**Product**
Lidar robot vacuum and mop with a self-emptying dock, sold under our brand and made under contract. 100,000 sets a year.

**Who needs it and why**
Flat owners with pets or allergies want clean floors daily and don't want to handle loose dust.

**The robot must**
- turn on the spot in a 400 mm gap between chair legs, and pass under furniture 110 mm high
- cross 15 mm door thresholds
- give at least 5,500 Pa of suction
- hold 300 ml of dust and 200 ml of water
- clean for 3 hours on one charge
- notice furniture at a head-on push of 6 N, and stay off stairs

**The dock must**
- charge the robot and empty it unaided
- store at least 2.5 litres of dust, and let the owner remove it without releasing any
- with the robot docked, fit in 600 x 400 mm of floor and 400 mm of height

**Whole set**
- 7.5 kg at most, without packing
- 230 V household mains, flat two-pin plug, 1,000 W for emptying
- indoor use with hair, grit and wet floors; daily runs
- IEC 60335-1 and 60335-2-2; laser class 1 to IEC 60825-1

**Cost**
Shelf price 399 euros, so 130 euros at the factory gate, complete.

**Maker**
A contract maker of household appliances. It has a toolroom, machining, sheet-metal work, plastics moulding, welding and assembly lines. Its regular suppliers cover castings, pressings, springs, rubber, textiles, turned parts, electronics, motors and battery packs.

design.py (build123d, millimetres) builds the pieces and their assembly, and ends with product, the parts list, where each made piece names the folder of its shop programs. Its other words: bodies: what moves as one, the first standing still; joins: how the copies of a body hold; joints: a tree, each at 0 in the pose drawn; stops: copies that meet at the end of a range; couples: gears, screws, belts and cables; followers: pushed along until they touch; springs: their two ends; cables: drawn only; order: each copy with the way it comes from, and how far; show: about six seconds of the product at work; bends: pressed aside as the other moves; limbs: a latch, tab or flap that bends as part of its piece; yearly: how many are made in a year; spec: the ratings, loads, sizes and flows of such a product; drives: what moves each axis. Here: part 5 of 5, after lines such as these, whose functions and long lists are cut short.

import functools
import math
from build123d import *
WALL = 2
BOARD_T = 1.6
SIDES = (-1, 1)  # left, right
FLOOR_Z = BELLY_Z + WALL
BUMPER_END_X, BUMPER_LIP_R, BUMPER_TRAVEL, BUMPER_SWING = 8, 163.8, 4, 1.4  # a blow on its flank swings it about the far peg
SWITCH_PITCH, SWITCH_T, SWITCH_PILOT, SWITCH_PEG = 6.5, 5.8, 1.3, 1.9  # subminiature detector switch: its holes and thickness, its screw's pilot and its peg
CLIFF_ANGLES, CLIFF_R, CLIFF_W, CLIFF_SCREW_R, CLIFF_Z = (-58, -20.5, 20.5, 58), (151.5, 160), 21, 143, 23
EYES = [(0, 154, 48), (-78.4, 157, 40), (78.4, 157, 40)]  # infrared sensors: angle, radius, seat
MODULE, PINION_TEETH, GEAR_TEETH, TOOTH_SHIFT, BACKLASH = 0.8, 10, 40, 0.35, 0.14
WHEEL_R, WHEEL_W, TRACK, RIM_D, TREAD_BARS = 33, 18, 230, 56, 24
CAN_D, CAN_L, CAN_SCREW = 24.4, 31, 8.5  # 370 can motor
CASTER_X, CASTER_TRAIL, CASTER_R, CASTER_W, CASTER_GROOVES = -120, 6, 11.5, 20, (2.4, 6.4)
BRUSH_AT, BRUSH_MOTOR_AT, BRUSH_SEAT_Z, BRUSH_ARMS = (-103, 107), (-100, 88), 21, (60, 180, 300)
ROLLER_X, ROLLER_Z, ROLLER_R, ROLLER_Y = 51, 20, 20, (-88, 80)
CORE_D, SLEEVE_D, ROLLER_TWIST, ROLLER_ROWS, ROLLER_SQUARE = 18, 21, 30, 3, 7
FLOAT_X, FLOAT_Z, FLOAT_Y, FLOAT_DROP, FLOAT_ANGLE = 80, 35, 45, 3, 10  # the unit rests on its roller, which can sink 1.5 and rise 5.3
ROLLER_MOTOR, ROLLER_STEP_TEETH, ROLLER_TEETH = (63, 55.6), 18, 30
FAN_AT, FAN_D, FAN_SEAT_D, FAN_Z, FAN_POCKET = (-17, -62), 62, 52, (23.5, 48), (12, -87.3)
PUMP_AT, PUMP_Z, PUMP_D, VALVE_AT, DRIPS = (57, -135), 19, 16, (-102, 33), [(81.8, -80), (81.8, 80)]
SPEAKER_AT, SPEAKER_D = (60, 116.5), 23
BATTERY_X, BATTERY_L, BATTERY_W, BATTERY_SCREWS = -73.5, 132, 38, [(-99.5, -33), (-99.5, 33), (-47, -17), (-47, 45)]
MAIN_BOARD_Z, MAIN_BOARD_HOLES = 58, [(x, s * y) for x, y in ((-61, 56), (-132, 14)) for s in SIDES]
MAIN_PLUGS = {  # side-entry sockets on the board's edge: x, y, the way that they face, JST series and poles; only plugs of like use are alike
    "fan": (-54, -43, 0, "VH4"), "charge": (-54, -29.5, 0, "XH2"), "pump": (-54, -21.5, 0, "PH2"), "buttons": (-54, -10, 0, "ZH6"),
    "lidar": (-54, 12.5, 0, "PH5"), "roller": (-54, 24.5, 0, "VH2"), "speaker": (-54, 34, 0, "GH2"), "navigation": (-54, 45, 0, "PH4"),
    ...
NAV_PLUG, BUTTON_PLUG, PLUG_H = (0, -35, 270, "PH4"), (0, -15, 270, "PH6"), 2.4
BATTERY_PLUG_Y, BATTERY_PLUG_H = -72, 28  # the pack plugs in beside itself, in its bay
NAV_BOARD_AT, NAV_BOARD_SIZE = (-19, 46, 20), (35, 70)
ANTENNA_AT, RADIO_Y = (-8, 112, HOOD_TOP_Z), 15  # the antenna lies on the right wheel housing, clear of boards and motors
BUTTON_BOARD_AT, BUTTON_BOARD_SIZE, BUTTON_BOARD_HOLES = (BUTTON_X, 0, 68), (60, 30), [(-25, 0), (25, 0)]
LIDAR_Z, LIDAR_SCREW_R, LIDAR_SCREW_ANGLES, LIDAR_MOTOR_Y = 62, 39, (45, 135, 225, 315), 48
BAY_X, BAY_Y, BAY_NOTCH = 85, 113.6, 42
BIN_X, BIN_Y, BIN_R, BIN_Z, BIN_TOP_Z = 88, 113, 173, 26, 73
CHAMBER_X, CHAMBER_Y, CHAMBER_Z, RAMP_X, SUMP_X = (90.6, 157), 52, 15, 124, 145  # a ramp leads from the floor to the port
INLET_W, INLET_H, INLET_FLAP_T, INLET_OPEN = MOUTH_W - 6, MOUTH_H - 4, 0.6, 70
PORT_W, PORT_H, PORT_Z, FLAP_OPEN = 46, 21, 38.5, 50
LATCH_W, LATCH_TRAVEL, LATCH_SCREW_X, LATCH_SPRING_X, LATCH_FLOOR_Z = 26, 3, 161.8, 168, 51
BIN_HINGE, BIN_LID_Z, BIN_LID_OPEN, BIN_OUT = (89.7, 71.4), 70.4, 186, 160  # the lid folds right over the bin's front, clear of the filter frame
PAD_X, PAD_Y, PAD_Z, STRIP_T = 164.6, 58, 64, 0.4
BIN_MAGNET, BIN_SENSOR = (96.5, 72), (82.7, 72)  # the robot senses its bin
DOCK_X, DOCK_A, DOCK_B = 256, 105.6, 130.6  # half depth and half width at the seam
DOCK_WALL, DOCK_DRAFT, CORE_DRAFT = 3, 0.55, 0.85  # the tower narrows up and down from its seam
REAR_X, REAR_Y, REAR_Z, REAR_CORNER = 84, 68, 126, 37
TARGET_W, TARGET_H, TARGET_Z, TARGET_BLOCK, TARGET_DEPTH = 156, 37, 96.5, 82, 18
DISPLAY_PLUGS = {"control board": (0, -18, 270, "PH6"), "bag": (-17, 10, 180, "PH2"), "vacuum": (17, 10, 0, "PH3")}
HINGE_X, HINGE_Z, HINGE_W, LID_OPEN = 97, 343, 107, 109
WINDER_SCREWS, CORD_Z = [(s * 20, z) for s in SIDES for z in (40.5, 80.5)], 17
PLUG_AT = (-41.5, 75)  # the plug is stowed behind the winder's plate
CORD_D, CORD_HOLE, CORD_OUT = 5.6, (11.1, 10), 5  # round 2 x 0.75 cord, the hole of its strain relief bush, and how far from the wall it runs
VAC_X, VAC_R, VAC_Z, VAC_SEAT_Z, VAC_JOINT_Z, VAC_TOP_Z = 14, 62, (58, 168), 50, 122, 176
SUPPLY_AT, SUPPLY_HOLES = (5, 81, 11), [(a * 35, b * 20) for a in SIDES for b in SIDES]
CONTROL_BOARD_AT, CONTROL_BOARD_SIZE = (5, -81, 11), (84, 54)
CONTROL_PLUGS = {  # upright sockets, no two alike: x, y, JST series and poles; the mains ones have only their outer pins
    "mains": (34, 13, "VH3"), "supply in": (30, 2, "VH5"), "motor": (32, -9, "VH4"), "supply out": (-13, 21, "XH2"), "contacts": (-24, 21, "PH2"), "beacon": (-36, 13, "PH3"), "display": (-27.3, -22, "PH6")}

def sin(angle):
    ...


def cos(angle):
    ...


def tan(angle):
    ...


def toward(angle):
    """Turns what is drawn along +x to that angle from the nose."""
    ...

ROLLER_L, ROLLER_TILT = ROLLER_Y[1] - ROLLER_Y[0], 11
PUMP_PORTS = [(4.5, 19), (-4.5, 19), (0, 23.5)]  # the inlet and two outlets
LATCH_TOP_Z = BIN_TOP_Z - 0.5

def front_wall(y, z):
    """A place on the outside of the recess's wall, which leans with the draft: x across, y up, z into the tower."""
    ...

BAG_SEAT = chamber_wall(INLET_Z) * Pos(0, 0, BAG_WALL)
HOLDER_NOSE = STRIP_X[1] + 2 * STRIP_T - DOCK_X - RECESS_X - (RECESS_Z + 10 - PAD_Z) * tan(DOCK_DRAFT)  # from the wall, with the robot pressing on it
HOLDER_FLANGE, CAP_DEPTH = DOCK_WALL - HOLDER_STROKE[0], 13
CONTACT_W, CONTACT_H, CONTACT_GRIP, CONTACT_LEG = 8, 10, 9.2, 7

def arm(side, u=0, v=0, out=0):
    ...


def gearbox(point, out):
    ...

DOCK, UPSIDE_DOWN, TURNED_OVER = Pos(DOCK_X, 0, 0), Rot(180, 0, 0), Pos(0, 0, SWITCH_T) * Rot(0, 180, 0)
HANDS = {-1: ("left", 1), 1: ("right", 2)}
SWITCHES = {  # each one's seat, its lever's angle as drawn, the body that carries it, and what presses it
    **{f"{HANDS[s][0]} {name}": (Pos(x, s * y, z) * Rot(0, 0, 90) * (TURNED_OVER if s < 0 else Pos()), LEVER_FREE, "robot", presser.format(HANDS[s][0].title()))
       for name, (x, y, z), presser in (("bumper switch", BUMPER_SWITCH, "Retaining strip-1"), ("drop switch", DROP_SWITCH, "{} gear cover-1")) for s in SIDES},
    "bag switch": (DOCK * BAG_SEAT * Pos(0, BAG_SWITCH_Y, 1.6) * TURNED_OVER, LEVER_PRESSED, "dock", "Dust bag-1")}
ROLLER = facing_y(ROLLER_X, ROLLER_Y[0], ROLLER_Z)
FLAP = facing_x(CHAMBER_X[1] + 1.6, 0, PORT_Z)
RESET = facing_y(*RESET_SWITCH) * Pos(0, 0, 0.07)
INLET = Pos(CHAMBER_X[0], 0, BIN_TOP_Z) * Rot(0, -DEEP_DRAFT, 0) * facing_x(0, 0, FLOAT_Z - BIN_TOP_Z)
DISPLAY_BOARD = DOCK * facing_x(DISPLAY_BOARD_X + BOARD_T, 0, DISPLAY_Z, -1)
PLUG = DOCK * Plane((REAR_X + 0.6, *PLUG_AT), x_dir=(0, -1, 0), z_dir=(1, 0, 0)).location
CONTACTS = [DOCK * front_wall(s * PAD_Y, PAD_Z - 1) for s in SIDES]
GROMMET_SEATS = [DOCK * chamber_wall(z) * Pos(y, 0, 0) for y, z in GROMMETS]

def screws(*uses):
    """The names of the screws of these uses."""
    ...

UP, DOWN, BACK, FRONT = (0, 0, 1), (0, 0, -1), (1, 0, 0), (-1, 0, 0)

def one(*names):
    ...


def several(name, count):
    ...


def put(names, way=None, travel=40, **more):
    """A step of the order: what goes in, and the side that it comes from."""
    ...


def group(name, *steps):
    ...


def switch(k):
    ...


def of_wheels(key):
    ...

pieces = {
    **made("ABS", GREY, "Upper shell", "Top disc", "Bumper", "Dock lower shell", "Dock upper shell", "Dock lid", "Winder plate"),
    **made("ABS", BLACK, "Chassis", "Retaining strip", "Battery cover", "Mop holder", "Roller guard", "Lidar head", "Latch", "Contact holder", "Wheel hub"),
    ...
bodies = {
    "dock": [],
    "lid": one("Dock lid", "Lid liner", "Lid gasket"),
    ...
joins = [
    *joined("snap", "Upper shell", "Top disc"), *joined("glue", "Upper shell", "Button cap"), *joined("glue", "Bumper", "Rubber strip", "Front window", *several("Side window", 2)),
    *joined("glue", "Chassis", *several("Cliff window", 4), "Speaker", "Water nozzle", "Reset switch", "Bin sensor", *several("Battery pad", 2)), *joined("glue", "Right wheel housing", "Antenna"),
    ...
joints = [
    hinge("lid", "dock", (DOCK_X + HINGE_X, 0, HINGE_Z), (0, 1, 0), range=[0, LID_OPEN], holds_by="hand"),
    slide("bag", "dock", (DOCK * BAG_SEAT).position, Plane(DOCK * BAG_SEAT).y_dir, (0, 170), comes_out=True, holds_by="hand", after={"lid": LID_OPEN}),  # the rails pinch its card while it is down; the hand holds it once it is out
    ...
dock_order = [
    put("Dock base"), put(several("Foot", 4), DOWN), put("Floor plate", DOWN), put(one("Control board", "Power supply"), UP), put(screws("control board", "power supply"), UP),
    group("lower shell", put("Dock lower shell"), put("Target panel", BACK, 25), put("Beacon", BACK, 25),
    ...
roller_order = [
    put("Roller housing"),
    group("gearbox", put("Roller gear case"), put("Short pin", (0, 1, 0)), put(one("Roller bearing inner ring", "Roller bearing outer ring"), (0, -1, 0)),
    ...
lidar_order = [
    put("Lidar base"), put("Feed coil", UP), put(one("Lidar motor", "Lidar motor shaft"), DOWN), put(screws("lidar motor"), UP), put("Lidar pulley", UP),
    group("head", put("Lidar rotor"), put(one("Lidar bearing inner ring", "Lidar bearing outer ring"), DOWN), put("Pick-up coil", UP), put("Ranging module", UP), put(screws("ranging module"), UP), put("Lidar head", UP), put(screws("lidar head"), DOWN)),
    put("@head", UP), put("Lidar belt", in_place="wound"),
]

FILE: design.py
bin_order = [
    put("Bin"), put("Tank valve", FRONT), put("Tank floor", DOWN), put("Port flap", BACK), put("Inlet flap", path=[[8, 0, 0], [0, 0, 60]]), put(several("Fill plug", 2), UP),
    put("Latch spring", UP), put("Latch", UP), put("Latch spacer", UP), put(screws("latch"), UP),
    group("filter", put("Filter frame"), put("Filter", UP), put("Filter seal-1", DOWN), put("Filter seal-2", UP)), put("@filter", UP),
    put("Bin lid", UP), put(several("Charging strip", 2), UP), put(screws("charging strips"), UP), put([*several("Magnet", 2), "Magnet-5"], DOWN),
]

robot_order = [
    put("Chassis"), put(several("Cliff window", 4), UP), put(several("Cliff sensor", 4), UP), put(screws("cliff sensors"), UP),
    group("caster", put("Caster fork"), put("Caster stem", DOWN), put("Caster roller", DOWN), put("Caster pin", (0, 1, 0)), put("Caster ring", UP)), put("@caster", DOWN),
    put(one("Brush motor", "Brush motor shaft"), UP), put(screws("brush motor"), UP, 60), put("Retaining strip", UP, 80), put(switch(1), UP), put(switch(2), UP), put(screws("bumper switches"), UP),
    put(one("Left bumper spring", "Right bumper spring"), UP), put(screws("bumper springs"), UP), put(several("Infrared sensor", 3), UP), put(screws("infrared sensors"), UP),
    *of_wheels("order"), put(screws("wheel housings", "drop switches"), UP),
    group("roller unit", *roller_order), put("@roller unit", UP, 100), put(several("Pivot cap", 2), UP, 60), put(screws("pivot caps"), UP, 60),
    put([*several("Spring pin", 2), "Water nozzle-1"], BACK), group("pump", put("Water pump"), put("Pump sleeve", DOWN)), put("@pump", UP, 80),
    put("Reset switch", (0, 1, 0)), put(one("Speaker", "Bin sensor", "Antenna", "Navigation board", "Main board"), UP, 80), put(screws("navigation board", "main board"), UP, 80),
    group("fan", put("Fan jacket"), put(one("Fan housing", "Fan impeller"), UP), put("Fan gasket", UP)), put("@fan", UP, 80),
    group("duct", put("Air duct"), put("Duct lid", UP), put("Bellows-2", BACK)), put("@duct", UP), put(screws("duct"), UP),
    group("bin", *bin_order), put("@bin", BACK, 120),
    group("shell", put("Upper shell"), put("Button cap", UP), put("Button board", DOWN), put(screws("button board"), DOWN)), put("@shell", UP, 100), put(screws("shell"), DOWN, 70),
    group("lidar", *lidar_order), put("@lidar", UP, 60), put(screws("lidar"), UP), put("Turret cap", UP), put(screws("turret cap"), UP), put("Top disc", UP),
    group("bumper", put("Bumper"), put("Rubber strip", FRONT), put("Front window", BACK), put("Side window-1", (0.2, 1, 0), 20), put("Side window-2", (0.2, -1, 0), 20)), put("@bumper", UP, 100), put(screws("bumper"), DOWN),
    put(several("Battery pad", 2), DOWN, 60), put("Battery pack", DOWN, 60), put("Battery cover", DOWN), put(screws("battery"), DOWN),
    group("side brush", put("Brush hub"), put(several("Bristle tuft", 3), DOWN), put("Felt seal", UP)), put("@side brush", DOWN), put(screws("brush"), DOWN),
    group("roller", put("Roller core"), put("Roller pin", (0, -1, 0)), put("Roller sleeve", (0, -1, 0), 200), *[put(f"Bristle strip-{k + 1}", Plane(ROLLER * Rot(0, 0, 30 + (k + 0.5) * 360 / ROLLER_ROWS)).x_dir) for k in range(ROLLER_ROWS)],
          group("cap", put("Roller cap"), put("Roller bush", (0, 1, 0))), put("@cap", (0, -1, 0))),
    put("@roller", turn={"at": [ROLLER_X, ROLLER_Y[1] + 2, ROLLER_Z], "axis": [1, 0, 0], "angle": ROLLER_TILT}, path=[[0, -8 * cos(ROLLER_TILT), -8 * sin(ROLLER_TILT)], [0, 0, -60]]),
    group("guard", put("Roller guard"), put("Scraper", DOWN)), put("@guard", DOWN),
    group("mop", put("Mop holder"), put(["Magnet-3", "Magnet-4"], UP), put(several("Hook tape", 3), DOWN), put("Mop cloth", DOWN)), put("@mop", DOWN),
]

BEND = 4  # a cable's bend radius, in diameters


def cable(d, finish, start, corners, end, bend=BEND):
    """A cable between two ends, each (body, point), bent round its corners."""
    points = [Vector(point) for point in (start[1], *corners, end[1])]
    ways = [(b - a).normalized() for a, b in zip(points, points[1:])]
    route = [(start[0], points[0], ways[0])]
    for corner, before, after in zip(points[1:], ways, ways[1:]):
        half, r = before.get_angle(after) / 2, bend * d
        middle = corner + (after - before).normalized() * r * (1 / cos(half) - 1)
        arc = [(corner - before * r * tan(half), before), *[(middle, (before + after).normalized())] * (half > 25), (corner + after * r * tan(half), after)]
        route += [(end[0], point, way) for point, way in arc]
    route.append((end[0], points[-1], ways[-1]))
    return {"d": d, "finish": finish, "through": [[body, [round(v, 2) for v in point], [round(v, 3) for v in way]] for body, point, way in route]}


def on(place, x, y, z, body="robot"):
    return body, tuple((place * Pos(x, y, z)).position)


def socket(board, plug, across=0, body="robot"):
    x, y, angle, _ = plug
    return on(board * Pos(x, y, BOARD_T + PLUG_H) * Rot(0, 0, angle), 0, across, 0, body)


def main(name, across=0):
    return socket(Pos(0, 0, MAIN_BOARD_Z), MAIN_PLUGS[name], across)


def control(name, across=0):
    return on(DOCK * Pos(CONTROL_BOARD_AT) * Pos(across, 0, 0), *CONTROL_PLUGS[name][:2], BOARD_T + 8, "dock")


def switch_tag(name, tag):
    """The common terminal (-1), or the one that closes (0)."""
    seat, _, body, _ = SWITCHES[f"{name} switch"]
    return on(seat, tag * 5.08, -4.5, SWITCH_T / 2, body)


def cliff_tag(k):
    return on(toward(CLIFF_ANGLES[k]), 152, 0, CLIFF_Z + 6)


def eye_tag(k):
    angle, r, z = EYES[k]
    return on(toward(angle), r - 1.5, 6, z + 15)


def pump_port(k):
    return on(Pos(*PUMP_AT, PUMP_Z), PUMP_PORTS[k][0], PUMP_D / 2 + 4, PUMP_PORTS[k][1])


def contact_tag(k):
    return on(CONTACTS[k], 0, -CONTACT_H / 2, HOLDER_NOSE + CONTACT_LEG, f"{HANDS[SIDES[k]][0]} contact")


WIRE, RED, WHITE, BROWN, BLUE, HOSE = "black rubber", "#b3261e plastic", "white plastic", "#6b3e1d plastic", "#1e4fb3 plastic", "clear"
SUPPLY = DOCK * Pos(SUPPLY_AT)
CORD_TURN = [(34, CORD_Z), (34, 93.5), (PLUG_AT[0], 93.5)]

# Rails, drivers and cables
#   230 V, 4.6 A: plug, cord, 6.3 A fuse on the control board. Its 16 A relay feeds the vacuum motor through an inrush limiter; the power supply hangs behind the fuse.
#   24 V, 1.5 A: power supply, control board, switched to the two dock contacts once the robot is sensed.
#   5 V, 0.1 A, step-down converter: the dock's controller, beacon, display, bag switch and vacuum switch.
#   24 V in the robot: charging strips, spring pins, charger chip on the main board (1.1 A, 16.8 V), battery. It charges with the robot switched off.
#   14.4 V, 7.4 A running, 9 A with the roller jammed: battery, 10 A fuse, main switch, which the start key or a pulse on docking turns on and the controller lets go.
#     A bridge with a current limit for each wheel motor (0.6 A), the roller motor (2 A, limit 3.3 A) and the side brush motor (limit 0.5 A); the controller
#     reads both brushes' currents and stops a jammed one. The blower (3.1 A) has its own driver and takes a pulse signal. Battery, blower and roller have 10 A plugs.
#     A press on either key stops all motors, and so does the reset switch, whatever the controller is doing.
#   5 V, 1.5 A, step-down converter: pump and lidar motor (a low-side switch each), lidar coil (a half bridge at 180 kHz, 0.9 W), navigation board, speaker amplifier.
#   3.3 V, 0.2 A, linear regulator: controller, encoders, cliff, infrared and bin sensors, bumper and wheel-drop switches, buttons; each has an input of its own.
cables = [
    cable(2, RED, ("robot", (BATTERY_X - 2.5, BATTERY_PLUG_Y, FLOOR_Z + BATTERY_PLUG_H)), [(-76, -72, 53.5), (-95, -75, 61), (-102, -71, 62)], main("battery", -4)),  # battery, plus
    cable(2, WIRE, ("robot", (BATTERY_X + 2.5, BATTERY_PLUG_Y, FLOOR_Z + BATTERY_PLUG_H)), [(-71, -72, 59), (-96, -75.5, 62)], main("battery", 2)),  # battery, minus and thermistor
    cable(2.5, HOSE, ("robot", (BAY_X - 8, *VALVE_AT)), [(72, -102, 33), (61.5, -120.5, 38)], pump_port(0), bend=3),  # tank to pump
    cable(2.5, HOSE, pump_port(1), [(52.5, -119, 38), (82, -80, 30)], ("robot", (*DRIPS[0], FLOOR_Z + 6))),  # pump to left drip
    cable(2.5, HOSE, pump_port(2), [(57, -118, 42.5), (33.5, -90, 47), (45, 27.5, 52), (75.5, 41, 47.5), (82, 80, 34.5)], ("robot", (*DRIPS[1], FLOOR_Z + 6))),  # pump to right drip
    cable(1, RED, on(arm(-1), -3.5, 9, -CAN_L - 6, "left arm"), [(-64, -83.5, 57), (-78, -68, 62)], main("left wheel", -5)),  # left wheel motor, plus
    cable(1, WIRE, on(arm(-1), -1.5, 9, -CAN_L - 6, "left arm"), [(-61.5, -84.5, 55.5), (-76, -68, 62)], main("left wheel", -3)),  # left wheel motor, minus
    cable(1.6, WHITE, on(arm(-1), 2, 9, -CAN_L - 6, "left arm"), [(-58, -84.5, 55), (-71, -69, 62)], main("left wheel", 2)),  # left wheel encoder
    cable(1, RED, on(arm(1), -3.5, 9, -CAN_L - 6, "right arm"), [(-67, 72, 58), (-67.5, 68, 62)], main("right wheel", -5)),  # right wheel motor, plus
    cable(1, WIRE, on(arm(1), -1.5, 9, -CAN_L - 6, "right arm"), [(-66.5, 76, 55.5), (-69.5, 68, 62)], main("right wheel", -3)),  # right wheel motor, minus
    cable(1.6, WHITE, on(arm(1), 2, 9, -CAN_L - 6, "right arm"), [(-64, 81, 43), (-74.5, 70.5, 62)], main("right wheel", 2)),  # right wheel encoder
    cable(1.8, RED, on(Pos(*FAN_AT), -0.9, 18, FAN_Z[0]), [(-18, -44, 17.5), (-19.5, -27.5, 18), (-34.5, -30, 56.5), (-51, -49, 62)], main("fan", -6), bend=3),  # blower, plus
    cable(1.8, WIRE, on(Pos(*FAN_AT), 0.9, 18, FAN_Z[0]), [(-16, -44, 17), (-17, -27.5, 19), (-34, -27.5, 55.5), (-51, -43, 62)], main("fan", 0), bend=3),  # blower, minus and signals
    cable(1.2, RED, ("robot", (-3.6, -1, LIDAR_Z + WALL)), [(-3.5, -1, 59.5), (-11.5, 2, 58), (-53, 12.5, 62)], main("lidar", 0)),  # lidar coil, drive
    cable(1.2, WIRE, ("robot", (-3.6, 1, LIDAR_Z + WALL)), [(-3.5, 1, 58), (-52.5, 15.5, 62)], main("lidar", 3)),  # lidar coil, return and data
    cable(1, RED, ("robot", (0, LIDAR_MOTOR_Y - CAN_D / 3, LIDAR_Z - 15.8)), [(0, 40, 40), (-52, 8.5, 62)], main("lidar", -4)),  # lidar motor, plus
    cable(1, WIRE, ("robot", (0, LIDAR_MOTOR_Y + CAN_D / 3, LIDAR_Z - 15.8)), [(0, 56, 41), (-39, 17, 52.5), (-52, 10.5, 62)], main("lidar", -2)),  # lidar motor, minus
    cable(1, RED, socket(Pos(NAV_BOARD_AT), NAV_PLUG, -3), [(-22, 6.5, 24), (-26, 6, 31), (-50.5, 42, 62)], main("navigation", -3)),  # navigation board, plus
    cable(1.4, WHITE, socket(Pos(NAV_BOARD_AT), NAV_PLUG, 1), [(-18, 7, 24), (-22, 3.5, 30), (-50, 46, 62)], main("navigation", 1)),  # navigation board, minus and data
    cable(1.6, RED, on(gearbox(ROLLER_MOTOR, 0), -1.2, -9.2, -40, "roller float"), [(34, 38.5, 60.5), (-25.5, 23.5, 57), (-53, 22.5, 62)], main("roller", -2)),  # roller motor, plus
    cable(1.6, WIRE, on(gearbox(ROLLER_MOTOR, 0), -1.2, 9.2, -40, "roller float"), [(48.5, 41, 53), (-32.5, 29, 55.5), (-52.5, 26.5, 62)], main("roller", 2)),  # roller motor, minus
    cable(1, WHITE, socket(Pos(BUTTON_BOARD_AT), BUTTON_PLUG), [(-112, -100, 72), (-95, -110, 72), (-49, -14.5, 63), (-51, -10, 62)], main("buttons")),  # buttons, in a loop that lets the shell be lifted
    cable(1.2, WIRE, ("robot", (BAY_X - 2.2, -PAD_Y - 0.6, PAD_Z)), [(76, -62.5, 62.5), (48.5, -73, 51), (-11.5, -22, 48.5), (-52.5, -28.5, 62)], main("charge", 1.2)),  # left charging pin
    cable(1.2, RED, ("robot", (BAY_X - 2.2, PAD_Y + 0.6, PAD_Z)), [(80, 45, 65.5), (67.5, 37, 62), (48, 26.5, 59.5), (20.5, 11, 59.5), (-37.5, -21.5, 51.5), (-51.5, -30.5, 62)], main("charge", -1.2)),  # right charging pin
    cable(1, RED, on(Pos(*PUMP_AT, PUMP_Z), -1.5, 7.9, 8), [(55.5, -120, 27), (33.5, -91.5, 45.5), (5, -27.5, 47), (-51.5, -22.5, 62)], main("pump", -1)),  # pump, plus
    cable(1, WIRE, on(Pos(*PUMP_AT, PUMP_Z), 1.5, 7.9, 8), [(58.5, -119.5, 27), (31.5, -92.5, 42.5), (6, -26.5, 46), (-52, -20.5, 62)], main("pump", 1)),  # pump, minus
    cable(1, RED, on(Pos(*SPEAKER_AT, FLOOR_Z), -3, 0, 5), [(57, 116.5, 19), (36, 98.5, 55), (-52.5, 33.5, 62)], main("speaker", -0.6)),  # speaker, plus
    cable(1, WIRE, on(Pos(*SPEAKER_AT, FLOOR_Z), 3, 0, 5), [(63, 116.5, 19), (32.5, 96.5, 61), (-32, 33.5, 69.5), (-53, 34.5, 62)], main("speaker", 0.6)),  # speaker, minus
    cable(1, RED, on(Pos(*BRUSH_MOTOR_AT, BRUSH_SEAT_Z), -8, 0, 41.5), [(-108, 88, 68), (-117.5, 65, 62)], main("brush", -2.5)),  # side brush motor, plus
    cable(1, WIRE, on(Pos(*BRUSH_MOTOR_AT, BRUSH_SEAT_Z), 8, 0, 41.5), [(-92, 88, 74), (-120.5, 64.5, 62)], main("brush", 0)),  # side brush motor, minus
    cable(1, WHITE, switch_tag("left drop", 0), [(-44.5, -124, 72.5), (-86, -68.5, 62)], main("left drop", -0.8)),  # left wheel-drop switch, signal
    cable(1, WIRE, switch_tag("left drop", -1), [(-53, -110, 69), (-84, -67.5, 62)], main("left drop", 0.8)),  # left wheel-drop switch, common
    cable(1, WHITE, switch_tag("right drop", 0), [(-44, 124.5, 72.5), (-83, 68, 62)], main("right drop", -0.8)),  # right wheel-drop switch, signal
    cable(1, WIRE, switch_tag("right drop", -1), [(-52.5, 114, 69), (-84.5, 68, 62)], main("right drop", 0.8)),  # right wheel-drop switch, common
    cable(1, WHITE, switch_tag("left bumper", 0), [(-102, -50, 30), (-136, -53, 62)], main("left bumper", -0.8)),  # left bumper switch, signal
    cable(1, WIRE, switch_tag("left bumper", -1), [(-105.5, -54, 37.5), (-134.5, -54, 62)], main("left bumper", 0.8)),  # left bumper switch, common
    cable(1, WHITE, switch_tag("right bumper", 0), [(-103, 49, 31.5), (-141.5, 47, 62)], main("right bumper", -0.8)),  # right bumper switch, signal

    cable(1, WIRE, switch_tag("right bumper", -1), [(-107, 50, 45), (-144, 47.5, 62)], main("right bumper", 0.8)),  # right bumper switch, common
    cable(1.2, WHITE, cliff_tag(0), [(-80.5, -129, 33), (-126.5, -57.5, 62)], main("cliff 1")),  # cliff sensor 1
    cable(1.2, WHITE, cliff_tag(1), [(-142.5, -53, 31), (-148, -25, 62)], main("cliff 2")),  # cliff sensor 2
    cable(1.2, WHITE, cliff_tag(2), [(-142.5, 53, 31), (-148, 25, 62)], main("cliff 3")),  # cliff sensor 3
    cable(1.2, WHITE, cliff_tag(3), [(-80.5, 129, 33), (-146.5, 62.5, 62)], main("cliff 4")),  # cliff sensor 4
    cable(1.2, WHITE, eye_tag(0), [(-152.5, -10, 65.5), (-142.5, -47.5, 62)], main("front eye")),  # front infrared sensor
    cable(1.2, WHITE, eye_tag(1), [(-49.5, -147, 70.5), (-59.5, -141, 74), (-120.5, -64.5, 62)], main("left eye")),  # left infrared sensor
    cable(1.2, WHITE, eye_tag(2), [(-66, 146.5, 67), (-89, 124, 69), (-127, 56.5, 62)], main("right eye")),  # right infrared sensor
    cable(1.2, WHITE, on(RESET, -3, 0, 1.8), [(14, 128.5, 72.5), (6.5, 124, 73.5), (-51, 91.5, 71.5), (-91.5, 69.5, 62)], main("reset")),  # reset switch
    cable(1.2, WHITE, on(Pos(*BIN_SENSOR, FLOOR_Z), 0, 0, 12), [(82.5, 72, 42), (79, 98, 38.5), (72, 100, 39), (-1.5, 97.5, 51), (-92, 73.5, 61.5), (-100, 69.5, 62)], main("bin")),  # bin sensor
    cable(1.2, WIRE, on(Pos(NAV_BOARD_AT), 6, RADIO_Y + 7, BOARD_T + 3), [(-9.5, 84.5, 50), (-8, 102.5, 73.5)], on(Pos(ANTENNA_AT), 0, -4, 0.4)),  # antenna
    cable(2.5, HOSE, ("bin", (BIN_X + 10, *VALVE_AT)), [(110, -102, 33), (110, -CHAMBER_Y - 3.7, 38)], ("bin", (110, -CHAMBER_Y - 3.7, CHAMBER_Z - 2.5)), bend=3),  # pick-up hose, from the sump to the valve
    cable(CORD_D, WIRE, on(DOCK, REAR_X + CORD_OUT, 0, CORD_Z, "dock"), [(DOCK_X + REAR_X + CORD_OUT, y, z) for y, z in CORD_TURN], on(PLUG, 0, 0, CORD_OUT - 0.6, "dock"), bend=3),  # mains cord
    cable(2.2, BROWN, on(DOCK, REAR_X + CORD_OUT, -1.2, CORD_Z, "dock"), [(324, -1, 17), (292.5, -24.5, 32), (291, -68, 30.5)], control("mains", -4)),  # mains cord, live
    cable(2.2, BLUE, on(DOCK, REAR_X + CORD_OUT, 1.2, CORD_Z, "dock"), [(313.5, 1, 17), (283.5, -40, 31), (299, -68, 36.5)], control("mains", 4)),  # mains cord, neutral
    cable(2.5, WIRE, on(SUPPLY, 33, 0, 16, "dock"), [(294, 81, 39.5), (292, 51, 33.5), (284, -36.5, 35.5), (291, -79, 30)], control("supply in")),  # mains to the supply
    cable(2.5, WIRE, on(DOCK, VAC_X - 40, 0, VAC_Z[0] + 24, "dock"), [(232.5, -31.5, 101.5), (247, -40.5, 109.5), (270, -48, 119), (270, -74, 119), (304.5, -56, 57), (307.5, -50, 48), (294, -41, 34), (293, -90, 27.5)], control("motor"), bend=3),  # vacuum motor
    cable(1.4, RED, on(SUPPLY, -33, -2, 16, "dock"), [(228, 79, 33), (235, -51.5, 32), (247, -60, 24.5)], control("supply out", -1.2)),  # 24 V from the supply, plus
    cable(1.4, WIRE, on(SUPPLY, -33, 2, 16, "dock"), [(228, 83, 34.5), (235, -52, 33.5), (249, -60, 25)], control("supply out", 1.2)),  # 24 V from the supply, minus
    cable(1.2, WIRE, contact_tag(0), [(191, -58, 57.5), (225, -46.5, 36), (238, -60, 23.5)], control("contacts", 1)),  # left contact
    cable(1.2, RED, contact_tag(1), [(192.5, 58, 57.5), (232.5, -47.5, 33.5), (236, -60, 26)], control("contacts", -1)),  # right contact
    cable(1.2, WHITE, on(DOCK * front_wall(0, TARGET_Z), -20, 0, DOCK_WALL + 3, "dock"), [(183.5, -26.5, 87.5), (229, -48.5, 35), (225, -68, 24)], control("beacon")),  # beacon
    cable(1.5, WHITE, socket(DISPLAY_BOARD, DISPLAY_PLUGS["control board"], 1, "dock"), [(157.5, -1, 247), (175, 45, 200), (181.5, -23, 117), (231, -48.5, 34), (234.5, -103, 26.5)], control("display", 1)),  # display, lamps and switches, with slack to plug it in outside
    cable(1, RED, socket(DISPLAY_BOARD, DISPLAY_PLUGS["control board"], -5, "dock"), [(157.5, 5, 248), (175, 48, 200), (173.5, -19, 134.5), (232.5, -48.5, 35), (228.5, -103, 29)], control("display", -5)),  # display, plus
    cable(1, WHITE, switch_tag("bag", 0), [(221.5, 23, 240.5), (220.5, 29.5, 238), (205, 29.5, 238), (175, 31, 215), (157.5, 34.5, 279)], socket(DISPLAY_BOARD, DISPLAY_PLUGS["bag"], -1, "dock")),  # bag switch, signal
    cable(1, WIRE, switch_tag("bag", -1), [(221.5, 24.5, 242.5), (220.5, 30.5, 238), (206, 30.5, 238), (176, 34, 214), (157.5, 35, 277)], socket(DISPLAY_BOARD, DISPLAY_PLUGS["bag"], 1, "dock")),  # bag switch, common
    cable(1, WIRE, on(GROMMET_SEATS[1], -2, 0, -10, "dock"), [(199, -76, 238), (180, -42, 222), (157.5, -20.5, 276)], socket(DISPLAY_BOARD, DISPLAY_PLUGS["vacuum"], -2, "dock")),  # vacuum switch, common
    cable(1, WHITE, on(GROMMET_SEATS[1], 2, 0, -10, "dock"), [(199, -72, 238), (180, -40, 225), (157.5, -21, 278)], socket(DISPLAY_BOARD, DISPLAY_PLUGS["vacuum"], 0, "dock")),  # vacuum switch, signal
]


def running(travel, turns=1):
    """The robot that far out of the dock, with everything that turns while it cleans."""
    wheels, caster = math.degrees(travel / WHEEL_R), math.degrees(travel / CASTER_R)
    return {"robot": travel, "left wheel": wheels, "right wheel": wheels, "caster roller": caster, "lidar": 720 * turns, "side brush": 720 * turns, "roller": 1080 * turns, "fan": 1800 * turns, "inlet flap": INLET_OPEN}


product = {
    "name": "Lidar robot vacuum and mop with self-emptying dock",
    "yearly": 100000,
    "pieces": pieces,
    "bodies": bodies,
    "joins": joins,
    "joints": joints,
    "stops": [
        *of_wheels("stops"),
        {"joint": "lid", "at": LID_OPEN, "between": one("Dock lid", "Dock upper shell")},
        *[{"joint": "bumper.slide", "at": at, "between": one("Retaining strip", "Chassis")} for at in (0, BUMPER_TRAVEL)],
        {"joint": "roller float", "at": -FLOAT_DROP, "between": one("Roller housing", "Chassis")}, {"joint": "roller float", "at": FLOAT_ANGLE, "between": one("Roller housing", "Air duct")},
        {"joint": "latch", "at": 0, "between": ["Latch-1", *screws("latch")]}, {"joint": "latch", "at": LATCH_TRAVEL, "between": one("Latch", "Bin")},
        {"joint": "bin lid", "at": 0, "between": one("Bin lid", "Filter frame")}, {"joint": "bin lid", "at": BIN_LID_OPEN, "between": one("Bin lid", "Bin")},
    ],
    "couples": [
        *of_wheels("couples"),
        {"follows": "step gear", "drive": "roller", "ratio": -ROLLER_TEETH / ROLLER_STEP_TEETH, "between": one("Step gear", "Roller gear")},
        {"follows": "roller rotor", "drive": "step gear", "ratio": -GEAR_TEETH / PINION_TEETH, "between": one("Roller pinion", "Step gear")},
        {"follows": "lidar pulley", "drive": "lidar", "between": one("Lidar pulley", "Lidar rotor"), "belt": "Lidar belt-1"},
    ],
    "followers": [{"joint": name, "between": [f"Switch lever-{k + 1}", presser], "toward": -1} for k, (name, (*_, presser)) in enumerate(SWITCHES.items())],
    "limbs": [{"name": "flap", "of": "Port flap-1", "box": [[1.6 - PORT_W / 2, 1.6 - PORT_H / 2, -1], [PORT_W / 2 - 1.6, PORT_H / 2 - 2.4, 2]],
               "at": list((FLAP * Pos(0, PORT_H / 2 - 2.4, 0.6)).position), "axis": [0, -1, 0], "range": [0, FLAP_OPEN]},
              {"name": "inlet flap", "of": "Inlet flap-1", "box": [[-INLET_W, -INLET_H, -1], [INLET_W, INLET_H / 2 + 1, 2]],
               "at": list((INLET * Pos(0, INLET_H / 2 + 1, INLET_FLAP_T)).position), "axis": [0, -1, 0], "range": [0, INLET_OPEN]}],
    "bends": [one("Left bumper spring", "Retaining strip"), one("Right bumper spring", "Retaining strip"), one("Bellows", "Bin"), one("Bellows", "Tank floor"), ["Bellows-2", "Bin-1"], one("Mouth seal", "Bin"), one("Mouth seal", "Tank floor")],
    "springs": [
        *of_wheels("springs"),
        {"copy": "Latch spring-1", "from": ["bin", [LATCH_SPRING_X, 0, LATCH_FLOOR_Z]], "to": ["latch", [LATCH_SPRING_X, 0, LATCH_TOP_Z - WALL]]},
        *[{"copy": f"Contact spring-{k}", "from": [f"{hand} contact", list((place * Pos(0, 0, HOLDER_NOSE + WALL)).position)], "to": ["dock", list((place * Pos(0, 0, CAP_DEPTH)).position)]} for (hand, k), place in zip(HANDS.values(), CONTACTS)],
    ],
    "drives": [
        *of_wheels("drives"),
        {"joint": "roller", "by": one("Roller motor", "Roller motor shaft"), "rated": 0.048, "peak": 0.25, "speed": 7500},
        {"joint": "side brush", "by": one("Brush motor", "Brush motor shaft"), "rated": 0.04, "peak": 0.15, "speed": 960},
        {"joint": "lidar", "by": one("Lidar motor", "Lidar motor shaft"), "rated": 0.002, "peak": 0.008, "speed": 2160},
        {"joint": "fan", "by": one("Fan housing", "Fan impeller"), "rated": 0.015, "peak": 0.03, "speed": 120000},
        {"joint": "dock motor", "by": one("Vacuum motor", "Vacuum motor rotor"), "rated": 0.17, "peak": 0.5, "speed": 210000},
    ],
    "cables": cables,
    "order": [*dock_order, group("robot", *robot_order), put("@robot", FRONT, 150)],
    "show": [
        {"move": running(220), "seconds": 2, "steady": True},
        {"move": {"bumper.slide": BUMPER_TRAVEL, "caster swivel": 180}, "seconds": 0.4},
        {"move": {"bumper.slide": 0, "caster swivel": 0}, "seconds": 0.4},
        {"move": running(0, 2), "seconds": 2, "steady": True},
        {"move": {"dock motor": 3600, "flap": FLAP_OPEN}, "light": True, "seconds": 0.8},
        {"move": {"flap": 0, "inlet flap": 0, "lid": LID_OPEN}, "seconds": 1.2},
    ],
    "spec": {"grams": 6400, "size": [539, 350, 351], "volts": 230, "watts": 1000, "run_hours": 3,
             "flows": [{"of": "air", "bar": 0.03, "in": [FLOAT_X - 3, 0, FLOAT_Z], "out": [CHAMBER_X[0] + 10, 0, FLOAT_Z], "open": {"inlet flap": INLET_OPEN}, "bore": 10},  # from the roller into the bin
                       {"of": "air", "bar": 0.2, "in": list((DOCK * front_wall(0, PORT_Z) * Pos(0, 0, 4)).position), "out": list((DOCK * BAG_SEAT * Pos(0, 0, -2)).position), "bore": 16}]},  # up the riser to the bag, ending ahead of its flap
}
